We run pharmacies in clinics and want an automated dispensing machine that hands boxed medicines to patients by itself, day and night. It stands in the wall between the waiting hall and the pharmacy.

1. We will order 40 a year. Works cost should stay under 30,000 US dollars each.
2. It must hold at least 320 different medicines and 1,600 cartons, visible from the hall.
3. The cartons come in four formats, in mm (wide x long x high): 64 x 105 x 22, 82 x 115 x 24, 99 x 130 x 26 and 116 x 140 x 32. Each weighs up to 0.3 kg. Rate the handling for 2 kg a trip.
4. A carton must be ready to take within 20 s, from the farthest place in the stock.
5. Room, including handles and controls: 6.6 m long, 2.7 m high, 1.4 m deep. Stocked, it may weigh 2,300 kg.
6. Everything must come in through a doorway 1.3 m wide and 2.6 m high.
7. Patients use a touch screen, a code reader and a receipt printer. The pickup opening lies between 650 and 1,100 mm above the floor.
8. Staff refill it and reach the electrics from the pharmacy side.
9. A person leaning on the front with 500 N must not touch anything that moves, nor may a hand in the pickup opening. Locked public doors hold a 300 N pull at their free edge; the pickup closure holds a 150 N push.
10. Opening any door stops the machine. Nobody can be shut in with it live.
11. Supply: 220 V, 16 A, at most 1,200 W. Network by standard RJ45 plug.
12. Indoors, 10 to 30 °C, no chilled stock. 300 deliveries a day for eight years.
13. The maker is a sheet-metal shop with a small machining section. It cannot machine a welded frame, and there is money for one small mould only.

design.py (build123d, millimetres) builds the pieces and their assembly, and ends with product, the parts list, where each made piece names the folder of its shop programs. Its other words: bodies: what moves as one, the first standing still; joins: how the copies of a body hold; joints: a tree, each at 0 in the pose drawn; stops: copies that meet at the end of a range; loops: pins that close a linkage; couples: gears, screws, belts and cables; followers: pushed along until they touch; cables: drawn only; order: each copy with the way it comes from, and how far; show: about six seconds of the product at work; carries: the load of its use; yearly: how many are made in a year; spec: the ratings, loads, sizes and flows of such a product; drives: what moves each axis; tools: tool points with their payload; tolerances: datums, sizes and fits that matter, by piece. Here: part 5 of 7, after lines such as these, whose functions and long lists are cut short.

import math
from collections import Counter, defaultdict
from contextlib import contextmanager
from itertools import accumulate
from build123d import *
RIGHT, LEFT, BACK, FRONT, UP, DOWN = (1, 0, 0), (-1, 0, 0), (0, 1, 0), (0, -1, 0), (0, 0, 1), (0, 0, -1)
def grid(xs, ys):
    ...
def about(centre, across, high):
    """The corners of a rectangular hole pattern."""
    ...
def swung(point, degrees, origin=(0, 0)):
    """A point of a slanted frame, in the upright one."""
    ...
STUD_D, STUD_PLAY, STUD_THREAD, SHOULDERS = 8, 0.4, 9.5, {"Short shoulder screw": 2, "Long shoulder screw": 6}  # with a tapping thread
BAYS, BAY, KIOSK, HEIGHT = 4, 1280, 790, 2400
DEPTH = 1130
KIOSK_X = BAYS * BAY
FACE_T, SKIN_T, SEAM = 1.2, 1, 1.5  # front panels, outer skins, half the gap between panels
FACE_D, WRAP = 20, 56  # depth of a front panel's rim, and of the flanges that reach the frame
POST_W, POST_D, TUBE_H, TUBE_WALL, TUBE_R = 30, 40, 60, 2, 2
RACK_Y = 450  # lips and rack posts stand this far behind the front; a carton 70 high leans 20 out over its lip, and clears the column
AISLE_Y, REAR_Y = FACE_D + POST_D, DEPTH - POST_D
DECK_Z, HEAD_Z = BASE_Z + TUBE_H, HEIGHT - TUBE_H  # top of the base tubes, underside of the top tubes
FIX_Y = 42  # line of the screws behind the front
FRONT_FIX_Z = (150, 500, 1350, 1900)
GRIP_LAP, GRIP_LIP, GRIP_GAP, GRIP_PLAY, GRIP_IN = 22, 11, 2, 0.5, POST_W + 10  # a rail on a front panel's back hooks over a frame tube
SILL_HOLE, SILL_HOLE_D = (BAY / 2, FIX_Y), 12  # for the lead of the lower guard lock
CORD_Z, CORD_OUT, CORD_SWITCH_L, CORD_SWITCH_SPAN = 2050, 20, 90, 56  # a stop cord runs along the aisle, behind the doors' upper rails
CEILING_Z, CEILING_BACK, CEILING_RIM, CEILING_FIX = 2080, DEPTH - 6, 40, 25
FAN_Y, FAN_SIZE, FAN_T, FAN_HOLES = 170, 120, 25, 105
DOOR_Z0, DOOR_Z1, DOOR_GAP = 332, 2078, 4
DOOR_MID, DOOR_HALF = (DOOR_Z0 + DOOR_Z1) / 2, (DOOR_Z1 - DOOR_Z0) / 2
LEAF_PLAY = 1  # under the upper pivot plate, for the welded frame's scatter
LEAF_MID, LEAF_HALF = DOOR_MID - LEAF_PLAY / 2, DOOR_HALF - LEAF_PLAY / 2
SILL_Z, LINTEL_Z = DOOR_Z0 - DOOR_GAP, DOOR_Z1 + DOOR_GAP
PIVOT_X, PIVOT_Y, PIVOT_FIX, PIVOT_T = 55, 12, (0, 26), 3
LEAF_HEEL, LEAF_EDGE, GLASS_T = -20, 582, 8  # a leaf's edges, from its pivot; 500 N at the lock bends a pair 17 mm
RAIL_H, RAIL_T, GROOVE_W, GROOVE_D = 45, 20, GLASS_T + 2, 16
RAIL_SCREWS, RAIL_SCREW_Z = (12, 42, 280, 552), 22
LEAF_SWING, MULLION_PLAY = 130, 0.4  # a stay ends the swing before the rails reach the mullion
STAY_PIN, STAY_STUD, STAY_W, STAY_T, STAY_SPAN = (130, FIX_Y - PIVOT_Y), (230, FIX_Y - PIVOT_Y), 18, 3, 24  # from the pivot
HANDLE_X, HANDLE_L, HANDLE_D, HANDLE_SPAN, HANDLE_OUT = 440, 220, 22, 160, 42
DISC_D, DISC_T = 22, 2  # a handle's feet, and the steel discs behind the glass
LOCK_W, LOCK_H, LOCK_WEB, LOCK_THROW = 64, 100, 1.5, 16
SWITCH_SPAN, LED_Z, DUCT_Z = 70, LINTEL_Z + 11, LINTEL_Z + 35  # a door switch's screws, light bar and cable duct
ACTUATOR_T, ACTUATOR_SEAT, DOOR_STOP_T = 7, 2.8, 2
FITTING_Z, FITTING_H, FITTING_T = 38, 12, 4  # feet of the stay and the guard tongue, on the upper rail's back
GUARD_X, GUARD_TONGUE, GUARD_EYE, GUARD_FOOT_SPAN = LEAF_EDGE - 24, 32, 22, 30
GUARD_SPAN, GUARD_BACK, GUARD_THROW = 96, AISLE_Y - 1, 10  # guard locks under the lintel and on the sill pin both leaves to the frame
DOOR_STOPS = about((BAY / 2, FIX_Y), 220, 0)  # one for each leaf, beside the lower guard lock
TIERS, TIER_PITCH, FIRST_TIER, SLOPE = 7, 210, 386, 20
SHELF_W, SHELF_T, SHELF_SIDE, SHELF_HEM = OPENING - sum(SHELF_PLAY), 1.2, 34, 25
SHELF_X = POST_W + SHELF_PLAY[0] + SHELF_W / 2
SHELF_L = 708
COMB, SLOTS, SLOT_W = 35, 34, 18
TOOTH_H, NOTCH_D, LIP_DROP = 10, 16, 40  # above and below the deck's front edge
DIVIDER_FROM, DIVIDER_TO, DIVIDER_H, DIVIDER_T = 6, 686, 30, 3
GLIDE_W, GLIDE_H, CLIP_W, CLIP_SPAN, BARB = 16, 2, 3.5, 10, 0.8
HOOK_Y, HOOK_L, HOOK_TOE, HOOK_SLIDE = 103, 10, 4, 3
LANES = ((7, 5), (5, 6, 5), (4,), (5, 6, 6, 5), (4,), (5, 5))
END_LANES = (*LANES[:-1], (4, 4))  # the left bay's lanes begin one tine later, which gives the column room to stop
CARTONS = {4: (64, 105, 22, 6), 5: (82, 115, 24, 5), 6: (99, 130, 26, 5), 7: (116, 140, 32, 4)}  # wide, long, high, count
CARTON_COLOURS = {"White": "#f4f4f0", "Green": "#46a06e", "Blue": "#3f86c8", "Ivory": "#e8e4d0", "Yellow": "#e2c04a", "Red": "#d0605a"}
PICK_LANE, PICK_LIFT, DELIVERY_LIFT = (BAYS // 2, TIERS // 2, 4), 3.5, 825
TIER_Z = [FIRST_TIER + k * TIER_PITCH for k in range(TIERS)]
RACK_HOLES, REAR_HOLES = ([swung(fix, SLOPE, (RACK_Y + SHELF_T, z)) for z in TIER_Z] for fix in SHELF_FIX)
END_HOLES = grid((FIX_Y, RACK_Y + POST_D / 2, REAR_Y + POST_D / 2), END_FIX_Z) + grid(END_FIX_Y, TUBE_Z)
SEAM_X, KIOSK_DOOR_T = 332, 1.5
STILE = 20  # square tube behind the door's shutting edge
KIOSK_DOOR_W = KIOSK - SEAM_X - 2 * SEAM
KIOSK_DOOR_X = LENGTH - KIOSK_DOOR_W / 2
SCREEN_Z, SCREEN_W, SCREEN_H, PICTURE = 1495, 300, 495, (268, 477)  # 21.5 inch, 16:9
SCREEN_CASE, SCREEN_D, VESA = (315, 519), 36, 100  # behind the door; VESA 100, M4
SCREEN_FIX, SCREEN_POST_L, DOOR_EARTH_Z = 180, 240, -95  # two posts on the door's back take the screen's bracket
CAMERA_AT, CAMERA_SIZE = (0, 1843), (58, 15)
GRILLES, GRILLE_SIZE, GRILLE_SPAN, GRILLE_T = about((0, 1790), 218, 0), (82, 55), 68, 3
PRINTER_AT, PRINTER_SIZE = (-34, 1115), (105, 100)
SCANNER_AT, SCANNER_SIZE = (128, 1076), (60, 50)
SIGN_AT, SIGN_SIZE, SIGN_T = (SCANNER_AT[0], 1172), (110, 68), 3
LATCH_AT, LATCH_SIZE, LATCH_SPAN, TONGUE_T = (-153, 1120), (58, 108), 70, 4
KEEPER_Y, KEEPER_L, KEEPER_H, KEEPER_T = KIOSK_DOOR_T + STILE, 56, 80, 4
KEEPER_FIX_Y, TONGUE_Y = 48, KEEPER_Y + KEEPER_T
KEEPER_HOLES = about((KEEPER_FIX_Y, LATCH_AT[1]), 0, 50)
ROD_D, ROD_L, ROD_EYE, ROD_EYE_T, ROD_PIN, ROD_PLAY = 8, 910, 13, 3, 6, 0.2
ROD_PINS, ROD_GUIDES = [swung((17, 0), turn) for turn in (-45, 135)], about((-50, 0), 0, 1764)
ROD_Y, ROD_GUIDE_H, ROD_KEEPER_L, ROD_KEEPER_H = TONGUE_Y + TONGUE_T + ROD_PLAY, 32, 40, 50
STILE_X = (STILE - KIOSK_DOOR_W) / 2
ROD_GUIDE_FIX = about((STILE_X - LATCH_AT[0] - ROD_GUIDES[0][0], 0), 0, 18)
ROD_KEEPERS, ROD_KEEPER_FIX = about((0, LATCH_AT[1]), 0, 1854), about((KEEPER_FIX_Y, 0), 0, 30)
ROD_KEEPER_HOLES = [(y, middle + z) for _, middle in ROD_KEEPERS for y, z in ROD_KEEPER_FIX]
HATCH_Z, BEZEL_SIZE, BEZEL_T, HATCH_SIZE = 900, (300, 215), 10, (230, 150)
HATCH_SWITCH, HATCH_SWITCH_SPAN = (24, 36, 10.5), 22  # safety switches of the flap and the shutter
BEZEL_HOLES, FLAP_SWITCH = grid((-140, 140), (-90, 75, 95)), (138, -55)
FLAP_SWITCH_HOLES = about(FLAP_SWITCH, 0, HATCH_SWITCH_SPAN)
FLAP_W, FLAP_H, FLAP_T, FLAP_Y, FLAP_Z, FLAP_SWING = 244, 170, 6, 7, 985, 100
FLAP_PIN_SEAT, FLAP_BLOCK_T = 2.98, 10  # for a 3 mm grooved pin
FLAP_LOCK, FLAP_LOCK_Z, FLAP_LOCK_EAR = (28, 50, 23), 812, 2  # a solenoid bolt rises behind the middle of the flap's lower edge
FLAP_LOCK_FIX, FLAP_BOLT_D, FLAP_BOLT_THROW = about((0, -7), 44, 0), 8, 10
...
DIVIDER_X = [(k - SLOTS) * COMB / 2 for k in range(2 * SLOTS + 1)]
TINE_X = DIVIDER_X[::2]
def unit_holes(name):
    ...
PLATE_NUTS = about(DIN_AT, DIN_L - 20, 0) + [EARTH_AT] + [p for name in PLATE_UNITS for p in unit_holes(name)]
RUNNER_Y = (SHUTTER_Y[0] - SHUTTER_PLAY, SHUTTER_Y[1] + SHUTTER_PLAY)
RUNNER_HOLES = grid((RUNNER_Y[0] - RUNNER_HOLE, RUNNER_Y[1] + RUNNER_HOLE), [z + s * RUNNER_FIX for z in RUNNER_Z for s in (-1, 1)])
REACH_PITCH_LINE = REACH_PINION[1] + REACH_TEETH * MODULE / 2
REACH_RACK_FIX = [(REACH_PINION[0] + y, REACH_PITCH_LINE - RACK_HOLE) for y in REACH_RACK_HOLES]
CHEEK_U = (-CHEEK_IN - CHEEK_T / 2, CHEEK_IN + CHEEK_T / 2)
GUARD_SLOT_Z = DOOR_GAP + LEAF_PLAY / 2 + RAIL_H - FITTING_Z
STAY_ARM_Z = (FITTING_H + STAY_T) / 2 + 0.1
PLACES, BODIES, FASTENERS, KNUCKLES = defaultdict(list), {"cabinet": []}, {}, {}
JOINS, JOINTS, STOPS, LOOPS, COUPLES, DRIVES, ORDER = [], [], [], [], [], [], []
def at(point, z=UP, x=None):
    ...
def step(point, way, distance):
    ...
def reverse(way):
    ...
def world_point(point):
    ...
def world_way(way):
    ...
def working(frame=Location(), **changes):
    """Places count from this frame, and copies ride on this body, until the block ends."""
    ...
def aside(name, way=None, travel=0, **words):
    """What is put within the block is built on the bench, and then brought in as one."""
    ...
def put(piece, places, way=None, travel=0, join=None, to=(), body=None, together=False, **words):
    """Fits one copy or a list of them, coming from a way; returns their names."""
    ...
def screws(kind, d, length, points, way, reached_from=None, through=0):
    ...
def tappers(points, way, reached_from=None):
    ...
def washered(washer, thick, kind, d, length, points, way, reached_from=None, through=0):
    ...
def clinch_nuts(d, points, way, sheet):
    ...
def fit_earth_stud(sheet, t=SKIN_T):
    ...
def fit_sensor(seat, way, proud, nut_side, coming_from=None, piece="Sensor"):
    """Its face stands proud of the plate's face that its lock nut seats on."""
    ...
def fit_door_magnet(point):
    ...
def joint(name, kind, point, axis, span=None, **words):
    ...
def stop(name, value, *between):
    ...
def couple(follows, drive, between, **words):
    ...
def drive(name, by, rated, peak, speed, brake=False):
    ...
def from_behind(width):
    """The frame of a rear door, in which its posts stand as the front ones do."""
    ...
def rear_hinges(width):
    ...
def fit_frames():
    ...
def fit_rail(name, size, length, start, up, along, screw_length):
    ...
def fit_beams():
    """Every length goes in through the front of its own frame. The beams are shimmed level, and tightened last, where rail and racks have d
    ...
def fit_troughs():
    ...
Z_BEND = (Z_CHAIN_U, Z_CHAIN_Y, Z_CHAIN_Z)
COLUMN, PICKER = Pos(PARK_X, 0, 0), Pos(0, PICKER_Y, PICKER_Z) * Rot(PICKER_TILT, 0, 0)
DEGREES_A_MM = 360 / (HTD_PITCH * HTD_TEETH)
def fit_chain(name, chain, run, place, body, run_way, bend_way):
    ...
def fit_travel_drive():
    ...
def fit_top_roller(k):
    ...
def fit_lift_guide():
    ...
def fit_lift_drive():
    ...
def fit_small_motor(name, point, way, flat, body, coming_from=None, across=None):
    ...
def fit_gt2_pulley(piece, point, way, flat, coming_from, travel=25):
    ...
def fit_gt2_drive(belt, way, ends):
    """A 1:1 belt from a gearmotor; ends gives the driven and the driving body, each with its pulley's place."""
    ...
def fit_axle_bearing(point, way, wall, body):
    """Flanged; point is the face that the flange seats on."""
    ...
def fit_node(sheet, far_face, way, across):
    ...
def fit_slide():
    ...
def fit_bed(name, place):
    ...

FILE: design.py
def fit_tray():
    rollers = {joint(name, "hinge", (u, TRAY_BACK, ROLLER_Z), BACK): u for name, u in zip(("idle roller", "tray"), ROLLER_U)}
    axis = (TRAY_MOTOR[0], TRAY_FRONT, TRAY_MOTOR[1])
    motor = joint("tray motor", "hinge", axis, BACK)
    with aside("tray back", FRONT, 30):
        back = put("Tray back", Pos(0, TRAY_BACK, 0))
        rings = [fit_axle_bearing((u, TRAY_BACK, ROLLER_Z), BACK, back, name) for name, u in rollers.items()]
    with aside("motor cheek", LEFT, 30):
        ring = fit_axle_bearing((-CHEEK_OUT, 0, 0), RIGHT, put("Motor cheek", Pos(-CHEEK_OUT, 0, 0)), "fingers")
        fit_sensor((-CHEEK_OUT, *CARTON_SENSOR), RIGHT, CHEEK_T, LEFT, piece="Carton sensor")
    screws("Button", 4, 12, on_y(TRAY_BACK, grid(CHEEK_U, BACK_WALL_FIX)), FRONT)
    fit_bed("back bed", Pos(0, TRAY_BACK, 0) * Rot(0, 0, 180))
    screws("Button", 3, 8, on_y(STEP_Y, BED_HOLES), BACK)
    with aside("shaft bracket", BACK, 30):
        put("Fork bush", at((BRACKET_U + BRACKET_T + 1, 0, 0), LEFT), RIGHT, 10, "press", put("Shaft bracket", Pos(BRACKET_U, 0, 0)))
    screws("Button", 4, 12, on_y(STEP_Y + BRACKET_LEG, BRACKET_HOLES), BACK)
    copies = [put(piece, at((u, TRAY_BACK, ROLLER_Z), FRONT, UP), FRONT, 20, "press", inner, name)
              for piece, (name, u), inner in zip(("Idle roller", "Drive roller"), rollers.items(), rings)]
    belt = put("Tray belt", at((ROLLER_U[0], TRAY_MID, ROLLER_Z), BACK, RIGHT), "wound")
    couple("idle roller", "tray", copies, belt=belt)
    outside = TRAY_FRONT - WALL_T
    with aside("tray front", FRONT, 90):
        front = put("Tray front", Pos(0, TRAY_FRONT, 0))
        for (name, u), roller in zip(rollers.items(), copies):
            JOINS.append([fit_axle_bearing((u, TRAY_FRONT, ROLLER_Z), FRONT, front, name), roller, "press"])
        drive("tray", fit_small_motor("Belt gearmotor", axis, FRONT, UP, motor, BACK), 0.3, 0.8, 1600)
        washered("Thick washer", THICK_WASHER, "Button", 3, 10, on_y(outside, moved(TRAY_MOTOR, GEARMOTOR_HOLES)), FRONT)
        fit_sensor(*on_y(TRAY_FRONT, [TRAY_SENSOR]), BACK, TRAY_SENSOR_Y - TRAY_FRONT, BACK, piece="Inductive sensor")
        fit_bed("front bed", Pos(0, TRAY_FRONT, 0))
        screws("Button", 3, 8, on_y(outside, BED_HOLES), FRONT)
    screws("Button", 4, 12, on_y(outside, grid(CHEEK_U, FRONT_WALL_FIX)), FRONT)
    fit_gt2_drive("Tray drive belt", FRONT, {"tray": (ROLLER_U[1], outside - 1, ROLLER_Z), motor: step(axis, FRONT, WALL_T + 1)})
    return ring


def fit_cam():
    axis = (CAM_MOTOR_U, *CAM_AT)
    joint("cam", "hinge", axis, LEFT, (0, 180))
    with aside("cam motor", BACK, 70):
        put("Cam bracket", Pos())
        drive("cam", fit_small_motor("Stepper", axis, LEFT, BACK, "cam", RIGHT), 0.4, 0.48, 600)
        screws("Button", 3, 6, on_x(CAM_MOTOR_U - CAM_BRACKET_T, about(CAM_AT, STEPPER_HOLES, STEPPER_HOLES)), LEFT)
    screws("Button", 4, 6, on_y(STEP_Y + CAM_BRACKET_T, CAM_BRACKET_HOLES), BACK)
    with working(body="cam"):
        put("Cam", at((CAM_W / 2, *CAM_AT), LEFT, BACK), LEFT, 20)
        screws("Set", 4, 8, [step((0, *CAM_AT), BACK, 10)], BACK)
        screws("Cap", FLAG_D, 12, [(-CAM_W / 2, *CAM_SENSOR)], LEFT)
    with aside("cam sensor", BACK, 70):
        put("Sensor bracket", Pos())
        fit_sensor((SENSOR_BRACKET_U, *CAM_SENSOR), RIGHT, CAM_SENSOR_U - SENSOR_BRACKET_U, RIGHT, piece="Inductive sensor")
        put("Sensor nut", at((SENSOR_BRACKET_U - CAM_BRACKET_T, *CAM_SENSOR), LEFT), LEFT, 20)
    screws("Button", 4, 6, on_y(STEP_Y + CAM_BRACKET_T, SENSOR_BRACKET_HOLES), BACK)


def fit_fingers(ring):
    joint("fork", "hinge", (0, 0, 0), RIGHT, (0, FORK_LIFT))
    joint("fingers", "hinge", (0, 0, 0), RIGHT)
    sides = ((1, RIGHT, "right nose"), (-1, LEFT, "left nose"))
    with working(body="fork"), aside("fork", UP, 40):
        fork, seat = put("Fork", Pos()), at((-FOLLOWER_W / 2, *FOLLOWER_AT), RIGHT)
        put("Cam roller inner ring", seat, UP, 20)
        put("Cam roller outer ring", seat, body=joint("cam roller", "hinge", (0, *FOLLOWER_AT), RIGHT), together=True)
        put("Roller spacer", [at((side * FOLLOWER_W / 2, *FOLLOWER_AT), out) for side, out, _ in sides], UP, 20)
        # The fork's flank lies on the anvil; a slave pin lines up roller and spacers, and the roller pin pushes it out.
        put("Roller pin", at((-FOLLOWER_PIN[1] / 2, *FOLLOWER_AT), RIGHT), RIGHT, 45, "press", fork)
        for side, out, nose in sides:
            u = side * COMB / 2
            put("Fork bush", at((side * (LUG_HALF + 1), 0, 0), reverse(out)), out, 10, "press", fork)
            put("Blade", [Pos(u + s * (PRONG_W + BLADE_T) / 2, 0, 0) for s in (-1, 1)], UP, 20)
            put("Nose idler", at((u, FINGER_C, 0), RIGHT), BACK, 20, body=joint(nose, "hinge", (u, FINGER_C, 0), RIGHT))
            put("Nose sleeve", at((u - PRONG_W / 2, FINGER_C, 0), RIGHT), together=True)
            heads = [(u + side * (PRONG_W / 2 + BLADE_T), y, 0) for y in (*BLADE_SCREWS, FINGER_C)]
            screws("Button", 3, 12, heads, out)
            put("Thin nut M3", [at(step(p, out, -PRONG_W - 2 * BLADE_T), reverse(out)) for p in heads], reverse(out), 5)
    with working(body="fingers"):
        pulleys = [fit_gt2_pulley("Finger pulley", (side * FINGER_PULLEY_U, 0, 0), reverse(out), UP, UP) for side, out, _ in sides]
        put("Finger shaft", at((0, 0, 0), RIGHT, UP), LEFT, 200, "press", ring)
        screws("Set", 3, 4, [screw for _, screw in pulleys], UP)
        put("Retaining clip", [at(step((u, 0, 0), out, 0.05), out, DOWN) for u, out in zip(SHAFT_CLIPS, (LEFT, RIGHT))], UP, 30, "snap", "Finger shaft-1")
    for k, (side, _, nose) in enumerate(sides):
        belt = put("Finger belt", at((side * COMB / 2, 0, 0), RIGHT, BACK), "wound", body="fork")
        couple(nose, "fingers", [f"Nose idler-{k + 1}", pulleys[k][0]], belt=belt)
    axis = (-CHEEK_IN, *FINGER_MOTOR)
    motor = joint("finger motor", "hinge", axis, RIGHT)
    drive("fingers", fit_small_motor("Belt gearmotor", axis, LEFT, UP, motor, [(23, 0, 0), (0, 0, -50)]), 0.3, 0.8, 1800)
    washered("Thick washer", THICK_WASHER, "Button", 3, 12, on_x(-CHEEK_OUT, moved(FINGER_MOTOR, GEARMOTOR_HOLES)), LEFT)
    fit_gt2_drive("Finger drive belt", LEFT, {"fingers": (FINGER_DRIVE_U, 0, 0), motor: (FINGER_DRIVE_U, *FINGER_MOTOR)})


def fit_cable_clip(seat, way):
    put("Cable clip", at(seat, way, FRONT), way, 15)
    return [step(seat, way, P_CLIP_EAR)]


def fit_picker():
    put("Lift plate", Pos(LIFT_IN, 0, 0))
    put("Belt anchor", Pos(0, ANCHOR_Y, 0), RIGHT, 20)
    screws("Cap", 5, 20, on_x(LIFT_IN, ANCHOR_HOLES), LEFT)
    screws("Button", 4, 8, fit_cable_clip(LIFT_CLIP, UP), UP)
    with working(PICKER):
        fit_rail("Reach rail", 12, REACH_RAIL_L, (LIFT_IN, REACH_RAIL_FROM, REACH_BLOCK[1]), LEFT, BACK, 8)
        put("Reach rack", at((LIFT_IN - RACK_W / 2, REACH_PINION[0], REACH_PITCH_LINE), DOWN, BACK), LEFT, 20)
        screws("Button", 3, 12, on_x(LIFT_IN - RACK_W, REACH_RACK_FIX), LEFT)
        screws("Cap", FLAG_D, 12, [(LIFT_IN, *REACH_SENSOR)], LEFT)
        with working(body=joint("reach", "slide", (LIFT_IN, *REACH_BLOCK), BACK, (0, REACH), after=PICK)):
            put("Reach block", at((LIFT_IN, *REACH_BLOCK), LEFT, BACK), FRONT, 70)
            fit_slide()
            ring = fit_tray()
            fit_cam()
            fit_fingers(ring)
            with aside("picker cover", DOWN, 30):
                fit_node(put("Picker cover", Pos(0, 0, PICKER_FLOOR)), (*PICKER_BOARD, PICKER_FLOOR - COVER_T), UP, RIGHT)
            screws("Button", 4, 8, on_z(PICKER_FLOOR - COVER_T, grid(CHEEK_U, COVER_FIX)), DOWN)
            put("Clip spacer", at((-CHEEK_OUT, *CHEEK_CLIP), LEFT), LEFT, 15)
            screws("Cap", 4, 30, fit_cable_clip((-CHEEK_OUT - CLIP_SPACER[2], *CHEEK_CLIP), LEFT), LEFT)


def fit_robot():
    joint("travel", "slide", (COLUMN_U, X_RAIL_Y, X_RAIL_Z), LEFT, (-PARK_OVERRUN, X_TRAVEL))
    for k, (trolley, value) in enumerate(grid(("Lower trolley-1", "Upper trolley-1"), (X_TRAVEL, -PARK_OVERRUN))):
        stop("travel", value, trolley, f"Buffer-{k + 1}")
    with working(body="travel"):
        joint("lift", "slide", (COLUMN_LEFT, SLOT_Y[1], PICKER_Z), UP, (-LIFT_OVERRUN, Z_TRAVEL))
        with aside("column", BACK, DEPTH):
            fit_lift_guide()
            fit_travel_drive()
            fit_lift_drive()
        washered("Washer M5", 1, "Cap", 5, 18, on_z(FOOT_Z, block_holes(20, X_BLOCKS)), UP, (0, -200, 0))
        fit_top_roller(1)
        with working(body="lift"):
            with aside("picker", LEFT, 200):
                fit_picker()
            screws("Cap", 4, 12, on_x(LIFT_IN, block_holes(15, Z_BLOCKS, upright=True)), LEFT)
        belt = put("Lift belt", at((Z_BELT_U, Z_BELT_Y, IDLER_Z), RIGHT, UP), "wound")
        with working(body="lift"):
            clamp = put("Belt clamp", Pos(Z_BELT_U, ANCHOR_Y, ANCHOR_Z), [(0, -10, 0), (0, 0, 150)])
            screws("Cap", 5, 16, on_y(ANCHOR_Y - CLAMP_T, CLAMP_HOLES), FRONT)
        couple("lift motor", "lift", ["Lift pulley-1", clamp], ratio=DEGREES_A_MM, belt=belt)
        couple("lift idler", "lift motor", ["Lift idler-1", "Lift pulley-1"], belt=belt)
        put("Cable duct", at((COLUMN_RIGHT, *COLUMN_DUCT), RIGHT, UP), RIGHT, 20, "glue", "Column-1")
        with aside("chain guide", RIGHT, 20):
            guide = put("Chain guide", Pos())
            clinch_nuts(4, on_y(GUIDE_Y + TROUGH_T, Z_CHAIN_FIX), BACK, guide)
            put("Cable duct", at(*on_y(GUIDE_Y + TROUGH_T, [GUIDE_DUCT]), BACK, UP), BACK, 20, "glue", guide)
        screws("Cap", 6, 12, on_x(COLUMN_RIGHT + TROUGH_T, grid(SLOT_Y[:1], GUIDE_FIX_Z)), RIGHT)
        fit_chain("Lift", Z_CHAIN, Z_CHAIN_RUN, at(Z_BEND, FRONT, DOWN), "lift", [(0, 0, 10), (-150, 0, 0), (0, 0, 450)], [(66, 0, 0), (0, 0, 450)])
        put("Chain arm", Pos(0, 0, FOOT_Z), UP, 20)
        screws("Cap", 5, 16, on_z(FOOT_Z + ARM_T, ARM_HOLES), UP)
    fit_chain("Travel", X_CHAIN, X_CHAIN_RUN, Pos(*X_BEND), "travel", [(0, 0, TROUGH_H + 5), (0, -50, 0)], [(85, 0, 0), (0, 0, 40), (0, -200, 0)])


def fit_shutter():
    face = BIN_X - SHUTTER_PLAY
    rack_x, axis = face - SHUTTER_T - RACK_W, (BIN_X + BIN_WALL_T, *SHUTTER_PINION)
    pitch_line = SHUTTER_PINION[0] + SHUTTER_TEETH * MODULE / 2
    name = joint("shutter pinion", "hinge", axis, RIGHT)
    put("Shutter wall", Pos(BIN_X, 0, 0))
    drive("shutter", fit_small_motor("Shutter gearmotor", axis, LEFT, BACK, name, RIGHT, (0, 1, 1)), 16, 40, 90)
    screws("Button", 3, 8, on_x(BIN_X, SHUTTER_MOTOR_HOLES), LEFT)
    with working(body=joint("shutter", "slide", (face, SHUTTER_Y[0], SHUTTER_Z[0]), UP, (0, SHUTTER_TRAVEL))), aside("shutter", LEFT, 30):
        shutter = put("Shutter", Pos(face, 0, 0))
        bar = put("Shutter rack", at((rack_x + RACK_W / 2, pitch_line, SHUTTER_PINION[1]), FRONT, DOWN), LEFT, 20)
        screws("Button", 3, 12, [(rack_x, pitch_line - RACK_HOLE, SHUTTER_PINION[1] - s) for s in SHUTTER_RACK_HOLES], LEFT)
        put("Door magnet", at((face - SHUTTER_T, SHUTTER_SWITCH[0], SHUTTER_Z[0] + 8), LEFT, BACK), LEFT, 10, "glue", shutter)
    put("Shutter runner", [at((BIN_X, y, z), LEFT, along) for y, along in zip(RUNNER_Y, (UP, DOWN)) for z in RUNNER_Z], LEFT, 20)
    screws("Button", 3, 12, on_x(BIN_X - RUNNER_T, RUNNER_HOLES), LEFT)
    stop("shutter", SHUTTER_TRAVEL, shutter, *screws("Cap", 4, 6, [(BIN_X, *SHUTTER_STOP)], LEFT))
    with working(body=name):
        gear = put("Shutter pinion", at((rack_x - RACK_W - 0.3, *SHUTTER_PINION), RIGHT, BACK), LEFT, 20)
        screws("Set", 3, 4, [step((rack_x - RACK_W / 2 - 0.3, *SHUTTER_PINION), BACK, AXLE_FLAT + 4)], BACK)
    couple(name, "shutter", [gear, bar], ratio=360 / (math.pi * MODULE * SHUTTER_TEETH))
    for point in on_x(BIN_X + BIN_WALL_T, WALL_SENSORS):
        fit_sensor(point, LEFT, BIN_WALL_T, RIGHT, piece="Inductive sensor")
    put("Hatch switch", at((BIN_X, *SHUTTER_SWITCH), LEFT, BACK), LEFT, 20)
    screws("Cap", 4, 14, on_x(BIN_X - HATCH_SWITCH[2], SHUTTER_SWITCH_HOLES), LEFT)
    put("Check camera", at((BIN_X, *CHECK_CAMERA), LEFT, FRONT), LEFT, 20)
    screws("Button", 3, 6, on_x(BIN_X - 3, about(CHECK_CAMERA, 44, 0)), LEFT)
    stop("shutter", 0, shutter, put("Chute spacer", Pos(BIN_X, 0, 0), LEFT, 20))
    put("Chute", Pos(BIN_X - SPACER_T, 0, CHUTE_Z), LEFT, 30)
    screws("Button", 4, 12, on_x(BIN_X - SPACER_T - BIN_T, CHUTE_HOLES), LEFT)


def fit_pickup():
    put("Bin carrier", Pos(CARRIER_X, 0, 0), LEFT, 30)
    tappers(on_x(CARRIER_X, CARRIER_HOLES), LEFT)
    with aside("pickup bin", FRONT, 340):
        fit_shutter()
        with aside("bin and light grid", RIGHT, 30):
            tub, middle = put("Pickup bin", Pos(BIN_X + BIN_WALL_T, 0, 0)), (CARRIER_X - BIN_W / 2, GRID_Z)
            for piece, y, out in (("Light grid emitter", BIN_FRONT, FRONT), ("Light grid receiver", BIN_BACK, BACK)):
                fixings = on_y(y, about(middle, GRID_SPAN, 0))
                clinch_nuts(3, [step(p, out, -BIN_T) for p in fixings], reverse(out), tub)
                put(piece, at(*on_y(y, [middle]), out, RIGHT), out, 20)
                screws("Button", 3, 12, [step(p, out, GRID_SIZE[2]) for p in fixings], out)
        put("Bin hood", Pos(BIN_X + BIN_WALL_T, 0, 0), RIGHT, 30)
        screws("Button", 4, 5, on_x(BIN_X + BIN_WALL_T + BIN_T, BIN_HOLES + HOOD_HOLES), RIGHT)
    screws("Button", 4, 5, on_x(CARRIER_X - BIN_T, BIN_HOLES + HOOD_HOLES), LEFT)
    cradle = put("Reject shelf", Pos(CHUTE_X, 0, REJECT_Z), [(-2, 0, 0), (0, 0, REJECT_H), (0, -320, 0)])
    screws("Button", 4, 6, on_x(CARRIER_X - CRADLE_T, REJECT_HOLES), LEFT)
    put("Reject bin", Pos(CHUTE_X, 0, REJECT_Z + CRADLE_T), [(0, 0, REJECT_H + 5), (0, -300, 0)], 0, "rests", cradle)


def fit_earth(point, toward):
    put("Earth lug", at(point, BACK, toward), BACK, 10)
    screws("Button", 4, 8, [step(point, BACK, LUG_T)], BACK)


def fit_controls():
    with aside("bulkhead", RIGHT, KIOSK):
        sheet = put("Bulkhead", Pos(0, BULKHEAD_Y, 0))
        clinch_nuts(4, on_y(BULKHEAD_Y + SKIN_T, about(STATION_AT, 0, STOP_SPAN)), BACK, sheet)
    put("Grommet", [at(p, BACK) for p in on_y(BULKHEAD_Y, GROMMETS)], BACK, 10, "snap", sheet)
    with aside("control plate", [(0, 6, 0), (KIOSK, 0, 0)]):
        plate = put("Control plate", Pos())
        clinch_nuts(4, on_y(PLATE_Y - PLATE_T, PLATE_NUTS), FRONT, plate)
        fit_node(plate, *on_y(PLATE_Y - PLATE_T, [KIOSK_BOARD]), BACK, LEFT)
        fit_earth(*on_y(PLATE_Y, [EARTH_AT]), LEFT)
        rail = put("DIN rail", at(*on_y(PLATE_Y, [DIN_AT]), BACK, LEFT), BACK, 20)
        screws("Button", 4, 6, on_y(PLATE_Y + 1, about(DIN_AT, DIN_L - 20, 0)), BACK)
        for name, (x, _) in DIN_UNITS.items():
            put(name, at((x, PLATE_Y, DIN_AT[1]), BACK, LEFT), RIGHT, DIN_L, "clamp", rail)
        for name, (places, *_) in PLATE_UNITS.items():
            put(name, [at(p, BACK, LEFT) for p in on_y(PLATE_Y, places)], BACK, 20)
            screws("Button", 4, 6, on_y(PLATE_Y + 2, unit_holes(name)), BACK)
    tappers([(x, BULKHEAD_Y + SKIN_T + PLATE_T * (PLATE_Z[0] < z < PLATE_Z[1]), z) for x, z in back_holes(KIOSK)], BACK)


CORD_SWITCH_X = KIOSK_X + SEAM_X - FACE_T - POST_W / 2


def fit_aisle_stops():
    with working(at((KIOSK_X + STATION_AT[0], BULKHEAD_Y, STATION_AT[1]), FRONT, RIGHT)):
        put("Service box", Pos(), UP, 20)
        for k, piece in enumerate(("Service stop head", "Service key switch", "Service reset button")):
            put(piece, Pos((k - 1) * BUTTON_SPAN, 0, 0), together=True)
        screws("Button", 4, 8, on_z(3, about((0, 0), 0, STOP_SPAN)), UP)
    put("Cord switch", Pos(CORD_SWITCH_X, AISLE_Y, CORD_Z), BACK, 20)
    tappers(on_y(AISLE_Y + 3, about((CORD_SWITCH_X, CORD_Z), 0, CORD_SWITCH_SPAN)), BACK)
    put("Cord eye", [at((bay * BAY + POST_W / 2, AISLE_Y, CORD_Z), BACK, RIGHT) for bay in range(BAYS)], BACK, 15)


def lane_edges(bay, tier):
    """The places of a shelf's dividers."""
    lanes, turn = LANES if bay else END_LANES, (2 * bay + 3 * tier) % (len(LANES) - 1) + 1
    widths = sum(lanes[:1] + lanes[turn:] + lanes[1:turn], ())
    return list(accumulate(widths, initial=2 * SLOTS - sum(widths)))


def fit_shelf(bay, tier):
    """It slides in from the back and drops on four shoulder screws; the heads of the short ones hold it sideways."""
    studs = [stud for piece, x, way in zip(SHOULDERS, (POST_W, BAY - POST_W), (RIGHT, LEFT))
             for stud in put(piece, [at(p, way) for p in on_x(x, (RACK_HOLES[tier], REAR_HOLES[tier]))], way, 15)]
    with working(Pos(SHELF_X, RACK_Y + SHELF_T, TIER_Z[tier])):
        with aside(f"shelf {bay + 1}.{tier + 1}", [(0, *swung(move, SLOPE)) for move in ((0, 25), (SHELF_L + 60, 0))]):
            deck = put("Deck", Rot(SLOPE, 0, 0))
            put("Lip", Pos(), DOWN, 60, "weld", deck)
        JOINS.extend([deck, stud, "rests"] for stud in studs)
        with working(Rot(SLOPE, 0, 0)):
            edges = lane_edges(bay, tier)
            tipped = {"at": world_point((0, DIVIDER_FROM, 0)), "axis": world_way(RIGHT), "angle": 0.5}
            dividers = put("Divider", [Pos(DIVIDER_X[k], 0, 0) for k in edges], [(0, HOOK_SLIDE, 0), (0, 0, 40)], 0, "snap", deck, turn=tipped)
            for lane, (a, b) in enumerate(zip(edges, edges[1:])):
                mix = 7 * bay + 3 * tier + lane * (lane + tier + 1) // 2
                if (bay, tier, lane) != PICK_LANE and (mix + lane) % 13:
                    colour = list(CARTON_COLOURS)[mix % len(CARTON_COLOURS)]
                    place = Pos((DIVIDER_X[a] + DIVIDER_X[b]) / 2, TOOTH_H * math.sin(math.radians(SLOPE)), GLIDE_H)
                    put(f"{colour} cartons {CARTONS[b - a][0]}", place, UP, 40, "rests", dividers[lane:lane + 2])

def fit_leaf(bay, hand):
    """A left leaf, or the same one turned over for the right, which has the key."""
    side = "left" if hand > 0 else "right"
    name, stay, lock, *guards = (f"{word} {bay + 1}" for word in (f"{side} door", f"{side} stay", "lock", "guard lock", "sill lock"))
    seat = LEAF_HALF - RAIL_H
    fitting_z, upright = hand * (seat + FITTING_Z), Rot(0, 90 - 90 * hand, 0)
    arm_z = fitting_z + hand * STAY_ARM_Z
    frame_face = {out: LEAF_HALF + DOOR_GAP + LEAF_PLAY * (out[2] == hand) for out in (DOWN, UP)}
    with working(Pos(BAY / 2 - hand * (BAY / 2 - PIVOT_X), PIVOT_Y, LEAF_MID) * upright):
        unlocked = {f"Guard bolt-{2 * bay + 1}": [0, 0, -GUARD_THROW], f"Guard bolt-{2 * bay + 2}": [0, 0, GUARD_THROW],
                    **({f"Lock bolt-{bay + 1}": [LOCK_THROW, 0, 0]} if hand > 0 else {})}
        with aside(name, FRONT, 80, aside=unlocked):
            with working(body=name):
                glass, rails = put("Glass", Pos()), []
                for piece, strip, out in (("Door rail", "Clamp strip", UP), ("Mirrored door rail", "Mirrored clamp strip", DOWN)):
                    put("Glazing channel", at(step((0, 0, 0), out, seat), out, RIGHT), out, 30, "glue", glass)
                    rails.append(put(piece, Pos(0, 0, out[2] * seat), FRONT, 30))
                    row = grid(RAIL_SCREWS, [out[2] * (seat + RAIL_SCREW_Z)])
                    put("Sleeve nut", [at(p, FRONT) for p in on_y(-RAIL_T / 2, row)], FRONT, 15, "press", rails[-1])
                    put(strip, Pos(0, 0, out[2] * seat), BACK, 20)
                    screws("Button", 5, 16, on_y(RAIL_T / 2, row), BACK)
                    put("Pivot socket", at((0, 0, out[2] * (LEAF_HALF + 1)), reverse(out)), out, 15, "press", rails[-1])
                tongues = put("Guard tongue", [Pos(GUARD_X, RAIL_T / 2, z) for z in (fitting_z, -fitting_z)], BACK, 10)
                put("Stay bracket", Pos(STAY_PIN[0], RAIL_T / 2, fitting_z) * upright, BACK, 10)
                arm = put("Stay arm", Pos(*STAY_PIN, arm_z), body=stay, together=True)
                feet = [(x, fitting_z) for x, _ in FITTING_HOLES] + about((GUARD_X, -fitting_z), GUARD_FOOT_SPAN, 0)
                screws("Button", 5, 12, on_y(RAIL_T / 2 + FITTING_T, feet), BACK)
                posts = about((HANDLE_X, 0), 0, HANDLE_SPAN)
                put("Handle bush", [at(p, FRONT) for p in on_y(GLASS_T / 2 + 1, posts)], BACK, 10)
                put("Handle", Pos(HANDLE_X, -GLASS_T / 2, 0), FRONT, 10)
                washered("Handle disc", DISC_T, "Button", 6, 20, on_y(GLASS_T / 2 + 1, posts), BACK)
                case = put("Lock strike" if hand > 0 else "Lock case", Pos(LEAF_EDGE, 0, 0), RIGHT, 70, "clamp", glass)
                if hand < 0:
                    bolt = put("Lock bolt", Pos(LEAF_EDGE, 0, 0), body=lock, together=True)
            for out, piece in ((DOWN, "Left pivot plate"), (UP, "Right pivot plate")):
                put(piece, Pos(0, 0, out[2] * frame_face[out]) * Rot(0, 90 + 90 * out[2], 0), out, 15)
        for out in (DOWN, UP):
            tappers([(x, FIX_Y - PIVOT_Y, out[2] * (frame_face[out] - PIVOT_T)) for x in PIVOT_FIX], reverse(out), (100, 150, 0))
        below = (0, 0, -hand)
        stud = put("Long shoulder screw", at((*STAY_STUD, hand * frame_face[0, 0, hand]), below), below, 25)
        joint(name, "hinge", (0, 0, 0), DOWN, (0, LEAF_SWING), after={lock: LOCK_THROW, **dict.fromkeys(guards, GUARD_THROW)})
        stop(name, 0, tongues[0], f"Guard lock-{2 * bay + 1}")
        stop(name, 0, rails[hand > 0], f"Door stop-{2 * bay + 1 + (hand < 0)}")
        stop(name, LEAF_SWING, arm, stud)
        LOOPS.append({"between": [stay, "cabinet"], "type": "slot", "at": world_point((*STAY_STUD, arm_z)), "axis": UP, "along": RIGHT})
        with working(body=name):
            joint(stay, "hinge", (*STAY_PIN, arm_z), UP)
            if hand < 0:
                joint(lock, "slide", (LEAF_EDGE, 14, 0), LEFT, (0, LOCK_THROW), holds_by=[bolt, case])
                for value in (0, LOCK_THROW):
                    stop(lock, value, bolt, case)


def fit_guard_lock(name, z, way):
    seat = (BAY / 2, FIX_Y, z)
    joint(name, "slide", step(seat, way, GUARD_SLOT_Z), way, (0, GUARD_THROW))
    place = at(seat, way, RIGHT if way == UP else LEFT)
    case, bolt = put("Guard lock", place, way, 20), put("Guard bolt", place, body=name, together=True)
    tappers([step(p, way, 3) for p in on_z(z, GUARD_HOLES)], way)
    drive(name, (case, bolt), 10, 10, 200)
    for value in (0, GUARD_THROW):
        stop(name, value, bolt, case)


HOOKED_ON = [(0, 0, GRIP_LIP), (0, -80, 0)]


def fit_hooked_panel(name, piece, tube_top):
    with aside(name, HOOKED_ON):
        panel = put(piece, Pos())
        put("Hook rail", Pos(0, 0, tube_top), BACK, 70, "weld", panel)


def fit_bay_front(bay):
    fit_hooked_panel(f"header {bay + 1}", "Blue header" if bay == BAYS - 1 else "Header", LINTEL_Z + FACE_T + TUBE_H)
    tappers(on_z(HEIGHT + FACE_T, header_holes(BAY)), UP)
    put("Head trim", Pos(), FRONT, 70)
    put("Cable bush", Pos(*SILL_HOLE, SILL_Z - FACE_T - TUBE_H - 1), DOWN, 70, "press", f"Door beam-{2 * bay + 1}")
    fit_hooked_panel(f"plinth {bay + 1}", "Plinth", DECK_Z)
    put("Door stop", [Pos(x, 0, SILL_Z) for x, _ in DOOR_STOPS], FRONT, 70)
    tappers(on_z(SILL_Z + DOOR_STOP_T, DOOR_STOP_HOLES), UP, (0, 0, 50))
    fit_guard_lock(f"guard lock {bay + 1}", LINTEL_Z, DOWN)
    fit_guard_lock(f"sill lock {bay + 1}", SILL_Z, UP)
    lintel = f"Door beam-{2 * bay + 2}"
    put("LED strip", Pos(BAY / 2, AISLE_Y, LED_Z), BACK, 20, "glue", lintel)
    put("Cable duct", [at((BAY / 2 + x, AISLE_Y, DUCT_Z), BACK, RIGHT) for x in (340, -340)[:bay + 1]], BACK, 20, "glue", lintel)
    put("Mullion" if bay else "Left jamb", Pos(0, 0, DOOR_MID), FRONT, 70)
    if bay == BAYS - 1:
        put("Right jamb", Pos(BAY, 0, DOOR_MID), FRONT, 70)


def fit_door_switch(x, z):
    put("Door switch", at((x, KIOSK_SWITCH[0], z), RIGHT, DOWN), RIGHT, 20)
    tappers(on_x(x + 3, about((KIOSK_SWITCH[0], z), 0, SWITCH_SPAN)), RIGHT)


def fit_keeper(x, z):
    keeper = put("Latch keeper", Pos(x, 0, z - LATCH_AT[1]), FRONT, 70)
    tappers(on_x(x + KEEPER_T, moved((0, z - LATCH_AT[1]), KEEPER_HOLES)), RIGHT, (90, 0, 0))
    return keeper


def fit_latch(name, place):
    where = (place[0], 0, place[1])
    latch = put("Latch", Pos(*where), FRONT, 80)
    spindle = put("Latch handle", Pos(*where), body=name, together=True)
    screws("Button", 4, 8, on_y(KIOSK_DOOR_T, about(place, 0, LATCH_SPAN)), BACK)
    joint(name, "hinge", where, FRONT, (0, 90), holds_by=[spindle, latch])


def hang_door(hinges, knuckles, latch, place, tongue="Latch tongue"):
    for point, knuckle in zip(hinges, knuckles):
        put("Hinge pin", Pos(*point), UP, 70, "press", knuckle)
    with working(Pos(place[0], 0, place[1]), body=latch):
        put(tongue, Pos(), [(0, 10, 0), (-15, 30, 0)])
        screws("Button", 4, 8, [(0, TONGUE_Y + TONGUE_T, 0)], BACK, (-15, 35, 0))


def fit_latch_rods(door):
    """Each rod swings on an ear of the tongue and slides in its guide. It comes in through the last bay."""
    for name, pin, guide, sideways in zip(("lower rod", "upper rod"), on_y(ROD_Y, ROD_PINS), on_y(ROD_Y, ROD_GUIDES), (-18, 0)):
        along = tuple((Vector(guide) - Vector(pin)).normalized())
        joint(name, "hinge", step(pin, BACK, ROD_EYE_T / 2), FRONT)
        way_in = [step((0, 0, 0), along, -60), (0, 8, 0), (sideways, 10, 0), (0, 14, 0), (-700, 0, 0), (0, 0, 80), (0, -150, 0)]
        put("Latch rod", at(pin, along, Vector(BACK).cross(Vector(along))), way_in, body=name)
        put("Rod screw", at(step(pin, FRONT, ROD_PLAY), BACK), [(0, 14, 0), (-15, 0, 0), (0, 28, 0)])
        LOOPS.append({"between": [name, door], "type": "slot", "at": world_point(step(guide, BACK, ROD_D / 2)), "axis": FRONT, "along": world_way(along)})


def fit_flap_lock():
    with working(Pos(0, KIOSK_DOOR_T, FLAP_LOCK_Z)):
        name = joint("flap lock", "slide", (0, FLAP_BOLT_Y, 0), DOWN, (0, FLAP_BOLT_THROW))
        case, bolt = put("Flap lock", Pos(), BACK, 30), put("Flap bolt", Pos(), body=name, together=True)
        screws("Button", 4, 8, on_y(FLAP_LOCK_EAR, FLAP_LOCK_FIX), BACK)
    drive(name, (case, bolt), 5, 5, 200)
    for value in (0, FLAP_BOLT_THROW):
        stop(name, value, bolt, case)


def fit_kiosk_door():
    t, hinge = KIOSK_DOOR_T, (KIOSK_DOOR_W + KNUCKLE_D) / 2
    name = joint("kiosk door", "hinge", (hinge, FACE_D, HINGE_Z[1]), UP, (0, KIOSK_SWING), after={"latch": 90})
    with working(body=name), aside(name, FRONT, 90):
        door = put("Kiosk door", Pos())
        put("Hinge knuckle", [Pos(hinge, FACE_D, z) * Rot(180, 0, 0) for z in HINGE_Z], RIGHT, 20, "weld", door)
        tube = put("Door stile", Pos(STILE_X, t + STILE / 2, 0), BACK, 30, "weld", door)
        put("Screen post", [Pos(x, t + STILE / 2, SCREEN_Z) for x in (-SCREEN_FIX, SCREEN_FIX)], BACK, 30, "weld", door)
        fit_door_magnet((STILE_X, KEEPER_Y, KIOSK_SWITCH[1]))
        for x, z in moved(LATCH_AT, ROD_GUIDES):
            put("Rod guide", Pos(x, KEEPER_Y, z), BACK, 25)
            tappers(on_y(KEEPER_Y + 3, moved((x, z), ROD_GUIDE_FIX)), BACK)
        fit_earth((SCREEN_FIX, KEEPER_Y, SCREEN_Z + DOOR_EARTH_Z), DOWN)
        put("Screen", Pos(0, 0, SCREEN_Z), BACK, 50)
        put("Screen glass", Pos(0, 0, SCREEN_Z), together=True)
        put("Screen bracket", Pos(0, 0, SCREEN_Z), BACK, 50)
        screws("Button", 4, 8, on_y(SCREEN_D + t, about((0, SCREEN_Z), VESA, VESA)), BACK)
        tappers(on_y(KEEPER_Y + t, about((0, SCREEN_Z), 2 * SCREEN_FIX, VESA)), BACK)
        for piece, where, size in (("Face camera", CAMERA_AT, CAMERA_SIZE), ("Printer", PRINTER_AT, PRINTER_SIZE), ("Scanner", SCANNER_AT, SCANNER_SIZE)):
            put(piece, Pos(where[0], 0, where[1]), FRONT, 70)
            screws("Button", 3, 6, on_y(t, device_holes(where, size)), BACK)
        put("Scanner sign", Pos(SIGN_AT[0], 0, SIGN_AT[1]), FRONT, 10, "glue", door)
        put("Grille", [Pos(*p) for p in on_y(0, GRILLES)], FRONT, 10)
        put("Speaker", [at(p, BACK, RIGHT) for p in on_y(t, GRILLES)], BACK, 30)
        screws("Button", 3, 6, [p for where in GRILLES for p in on_y(t + 1.5, about(where, GRILLE_SPAN, 0))], BACK)
        put("Bezel", Pos(0, 0, HATCH_Z), FRONT, 10)
        with working(Pos(0, FLAP_Y, FLAP_Z)), aside("flap", BACK, 30):
            joint("flap", "hinge", (0, 0, 0), RIGHT, (0, FLAP_SWING), holds_by="hand", after={"flap lock": FLAP_BOLT_THROW})
            flap = put("Flap", Pos(), body="flap")
            put("Door magnet", at((FLAP_W / 2 - 7, FLAP_T / 2, HATCH_Z + FLAP_SWITCH[1] - FLAP_Z), BACK, UP), BACK, 10, "glue", flap, "flap")
            for side, out in ((1, RIGHT), (-1, LEFT)):
                put("Flap pin", at((side * (FLAP_W / 2 - 12), 0, 0), out), out, 20, "press", flap, "flap")
                put("Flap block", Pos(side * (FLAP_W / 2 + 0.3), 0, 0) * Rot(0, 90 - 90 * side, 0), out, 20)
        fixings = moved((0, HATCH_Z), BEZEL_HOLES)
        screws("Button", 4, 6, on_y(t, [p for p in fixings if p[1] < HATCH_Z]), BACK)
        screws("Cap", 4, 16, on_y(t + FLAP_BLOCK_T, [p for p in fixings if p[1] > HATCH_Z]), BACK)
        put("Hatch switch", at((FLAP_SWITCH[0], t, HATCH_Z + FLAP_SWITCH[1]), BACK, RIGHT), BACK, 20)
        screws("Cap", 4, 16, on_y(t + HATCH_SWITCH[2], moved((0, HATCH_Z), FLAP_SWITCH_HOLES)), BACK)
        fit_flap_lock()
        fit_latch("latch", LATCH_AT)
    hang_door([(hinge, FACE_D, z) for z in HINGE_Z], KNUCKLES["front"], "latch", LATCH_AT, "Three-point tongue")
    with working(Pos(LATCH_AT[0], 0, LATCH_AT[1]), body="latch"):
        fit_latch_rods(name)
    stop(name, 0, tube, "Latch keeper-1")


def fit_rear_door(x0, width):
    bay, hinges = width == BAY, rear_hinges(width)
    name, latch = (f"loading {word} {x0 // BAY + 1}" if bay else f"service {word}" for word in ("door", "latch"))
    with working(from_behind(width)):
        fit_door_switch(POST_W, REAR_SWITCH_Z)
        keeper = fit_keeper(POST_W, REAR_LATCH[1])
        joint(name, "hinge", hinges[1], UP, (0, REAR_SWING if x0 else LAST_SWING), after={latch: 90})
        with working(body=name), aside(name, FRONT, 90):
            door = put("Loading door" if bay else "Service panel", Pos())
            put("Rear knuckle", [Pos(*p) * Rot(180, 0, 0) for p in hinges], RIGHT, 20, "weld", door)
            stop(name, 0, put("Rear stile", Pos(REAR_STILE_X, KIOSK_DOOR_T + STILE / 2, 0), BACK, 30, "weld", door), keeper)
            fit_door_magnet((REAR_STILE_X, KEEPER_Y, REAR_SWITCH_Z))
            if not bay:
                with working(from_behind(width).inverse()):
                    fit_earth_stud("Service panel", KIOSK_DOOR_T)
            fit_latch(latch, REAR_LATCH)
        hang_door(hinges, KNUCKLES[x0], latch, REAR_LATCH)


def fit_supply_panel():
    with aside("supply panel", BACK, 80):
        put("Supply panel", Pos(0, DEPTH, 0))
        put("Gland", at(*on_y(DEPTH + SKIN_T, [GLAND_AT]), BACK), BACK, 15)
        put("Gland nut", at(*on_y(DEPTH, [GLAND_AT]), FRONT), FRONT, 15)
        put("Network coupler", at(*on_y(DEPTH + SKIN_T, [NETWORK_AT]), BACK, RIGHT), BACK, 35)
        put("Coupler nut", at(*on_y(DEPTH, [NETWORK_AT]), FRONT), FRONT, 35)
        put("Main switch", at(*on_y(DEPTH + SKIN_T, [ISOLATOR_AT]), UP, LEFT), BACK, 70)
        screws("Button", 3, 5, on_y(DEPTH, device_holes(ISOLATOR_AT, ISOLATOR_SIZE)), FRONT)
        fit_earth_stud("Supply panel")
        with working(at(*on_y(DEPTH + SKIN_T, [STOP_AT]), BACK, LEFT)):
            put("Stop box", Pos(), UP, 20)
            put("Stop head", Pos(-BUTTON_SPAN / 2, 0, 0), together=True)
            put("Reset button", Pos(BUTTON_SPAN / 2, 0, 0), together=True)
            screws("Button", 4, 8, on_z(3, about((0, 0), 0, STOP_SPAN)), UP)
            put("Nut M4", [at(p, DOWN) for p in on_z(-SKIN_T, about((0, 0), 0, STOP_SPAN))], DOWN, 10)
    tappers(on_y(DEPTH + SKIN_T, back_holes(KIOSK, SUPPLY_ROWS)), BACK)


def fit_skins():
    for x0, width in FRAMES:
        kind = "Bay" if width == BAY else "Kiosk"
        with working(Pos(x0, 0, 0)):
            fit_rear_door(x0, width)
            with aside(f"roof {x0 // BAY + 1}", UP, 40):
                put(f"{kind} roof", Pos(0, 0, HEIGHT))
                put("Fan", Pos(*fan_at(width), HEIGHT), DOWN, 20)
                tappers(on_z(HEIGHT + SKIN_T, about(fan_at(width), FAN_HOLES, FAN_HOLES)[::3]), UP)
                if width == KIOSK:
                    fit_earth_stud("Kiosk roof")
            tappers(on_z(HEIGHT + SKIN_T, roof_holes(width)), UP)
            if width == BAY:
                for piece, rows in (("Bay back", LOWER_ROWS), ("Upper back", UPPER_ROWS)):
                    put(piece, Pos(0, DEPTH, 0), BACK, 50)
                    tappers(on_y(DEPTH + SKIN_T, back_holes(BAY, rows)), BACK)
    put("End panel", Pos(-SKIN_T, 0, 0), LEFT, 20)
    tappers(on_x(-SKIN_T, END_HOLES), LEFT)
    with working(Pos(KIOSK_X, 0, 0)):
        with aside("right end", RIGHT, 30):
            put("End panel", Pos(KIOSK, 0, 0))
            fit_earth_stud("End panel")
        tappers(on_x(KIOSK + SKIN_T, END_HOLES), RIGHT)
        fit_supply_panel()


def fit_machine():
    fit_frames()
    fit_beams()
    fit_troughs()
    with working(COLUMN):
        fit_robot()
        with working(PICKER, body="reach"):
            put("Picked carton", Pos(0, TRAY_FRONT + 20, ROLLER_Z + ROLLER_D / 2 + TRAY_BELT_T), [(0, 0, 100), (0, -300, 0)], 0, "rests", "Tray belt-1")
    fit_pickup()
    with working(Pos(KIOSK_X, 0, 0)):
        fit_controls()
        with aside("kiosk front", HOOKED_ON):
            panel = put("Kiosk front", Pos())
            put("Kiosk header", Pos(), UP, 20, "weld", panel)
            put("Door jamb", Pos(SEAM_X, 0, 0), BACK, 60, "weld", panel)
            put("Kiosk hook rail", Pos(0, 0, DECK_Z), BACK, 70, "weld", panel)
        tappers(on_z(HEIGHT + FACE_T, header_holes(KIOSK)), UP)
        tappers(on_x(SEAM_X, JAMB_HOLES), RIGHT)
        fit_door_switch(SEAM_X, KIOSK_SWITCH[1])
        fit_keeper(SEAM_X, LATCH_AT[1])
        put("Rod keeper", [Pos(*p) for p in on_x(SEAM_X, ROD_KEEPERS)], FRONT, 70)
        tappers(on_x(SEAM_X + KEEPER_T, ROD_KEEPER_HOLES), RIGHT, (90, 0, 0))
    fit_aisle_stops()
    with working(Pos(KIOSK_DOOR_X, 0, 0)):
        fit_kiosk_door()
    for bay in range(BAYS):
        with working(Pos(bay * BAY, 0, 0)):
            for tier in range(TIERS):
                fit_shelf(bay, tier)
            put("Ceiling", Pos(0, 0, CEILING_Z), [(1.5, 0, 0), (0, SHELF_L, 0)])
            tappers(on_x(POST_W + SKIN_T, CEILING_HOLES), RIGHT, (0, 0, 120))
            put("Long shoulder screw", [at(p, LEFT) for p in on_x(BAY - POST_W, CEILING_HOLES)], [(-20, 0, 0), (0, 0, 120)])
            fit_bay_front(bay)
    for bay in range(BAYS):
        with working(Pos(bay * BAY, 0, 0)):
            for x, way, mullion in ((POST_W, RIGHT, bay > 0), (BAY - POST_W, LEFT, bay < BAYS - 1)):
                tappers([step((x, FIX_Y, z), way, FACE_T + MULLION_PLAY * mullion) for z in FRONT_FIX_Z[1:]], way)
            for hand in (-1, 1):
                fit_leaf(bay, hand)
    fit_skins()


PICK_TINE = round(sum(lane_edges(*PICK_LANE[:2])[PICK_LANE[2]:][:2]) / 4)
PICK = {"travel": PARK_X - PICK_LANE[0] * BAY - SHELF_X - TINE_X[PICK_TINE], "lift": PICK_LIFT + PICK_LANE[1] * TIER_PITCH}
fit_machine()


# ---------------------------------------------------------------- wiring

CABLES = []
POWER, SIGNAL, LEAD, EARTH = "orange rubber", "grey rubber", "black rubber", "green rubber"


def leg(body, *points, frame=Location()):
    return [(body, (frame * Pos(*p)).position) for p in points]


def fixed(*points):
    return leg("cabinet", *points)


def cable(d, finish, route, arch=False):
    """Straight runs between the route's corners, each rounded to three and a half diameters or more."""
    def node(body, point, way):
        return [body, [round(v, 1) for v in point], [round(v, 3) for v in way]]

    points = [p for _, p in route]
    runs = [b - a for a, b in zip(points, points[1:])]
    rooms = [run.length / (1.1 if k in (0, len(runs) - 1) else 2.05) for k, run in enumerate(runs)]
    ways = [run.normalized() for run in runs]
    through = [node(*route[0], ways[0])]
    for k, (body, corner) in enumerate(route[1:-1]):
        back = min(X_CHAIN[2], 10 * d, *rooms[k:k + 2])
        through += [node(body, corner - ways[k] * back, ways[k]), node(body, corner + ways[k + 1] * back, ways[k + 1])]
    if arch:  # it passes to its last body in one free curve
        k = [body for body, *_ in through].index(route[-1][0])
        del through[k - 1:k + 1]
    CABLES.append({"d": d, "finish": finish, "through": [*through, node(*route[-1], ways[-1])]})


def unit_port(name, k, dx, dy, end):
    """A socket in the top (1) or the underside (-1) of a unit on the control plate."""
    places, _, high, _ = PLATE_UNITS[name]
    return KIOSK_X + places[k][0] + dx, PLATE_Y + dy, places[k][1] + end * high / 2


def din_port(name, dx, end, dy=30):
    return KIOSK_X + DIN_UNITS[name][0] + dx, PLATE_Y + dy, DIN_AT[1] + end * 42


def level(point, z):
    return point[0], point[1], z


def jumper(d, finish, a, b, z):
    cable(d, finish, fixed(a, level(a, z), level(b, z), b))


def through_long_chain(port, lane, exit_u):
    """From the control plate through the lower grommet and the travel chain, to the lower trolley."""
    gate_x, gate_z = KIOSK_X + GROMMETS[0][0] + lane, GROMMETS[0][1] + lane
    y, feed_y, low, high = X_CHAIN_Y + lane, CABLE_TRAY_Y - lane, X_BEND[2] - X_CHAIN[2], X_BEND[2] + X_CHAIN[2]
    return (fixed(port, level(port, gate_z), (gate_x, port[1], gate_z), (gate_x, feed_y, gate_z), (gate_x, feed_y, low),
                  (FEED_X + lane, feed_y, low), (FEED_X + lane, y, low))
            + leg("travel", (X_CHAIN_U + X_CHAIN[2], y, low), (X_CHAIN_U + X_CHAIN[2], y, high), (exit_u, y, high), frame=COLUMN))
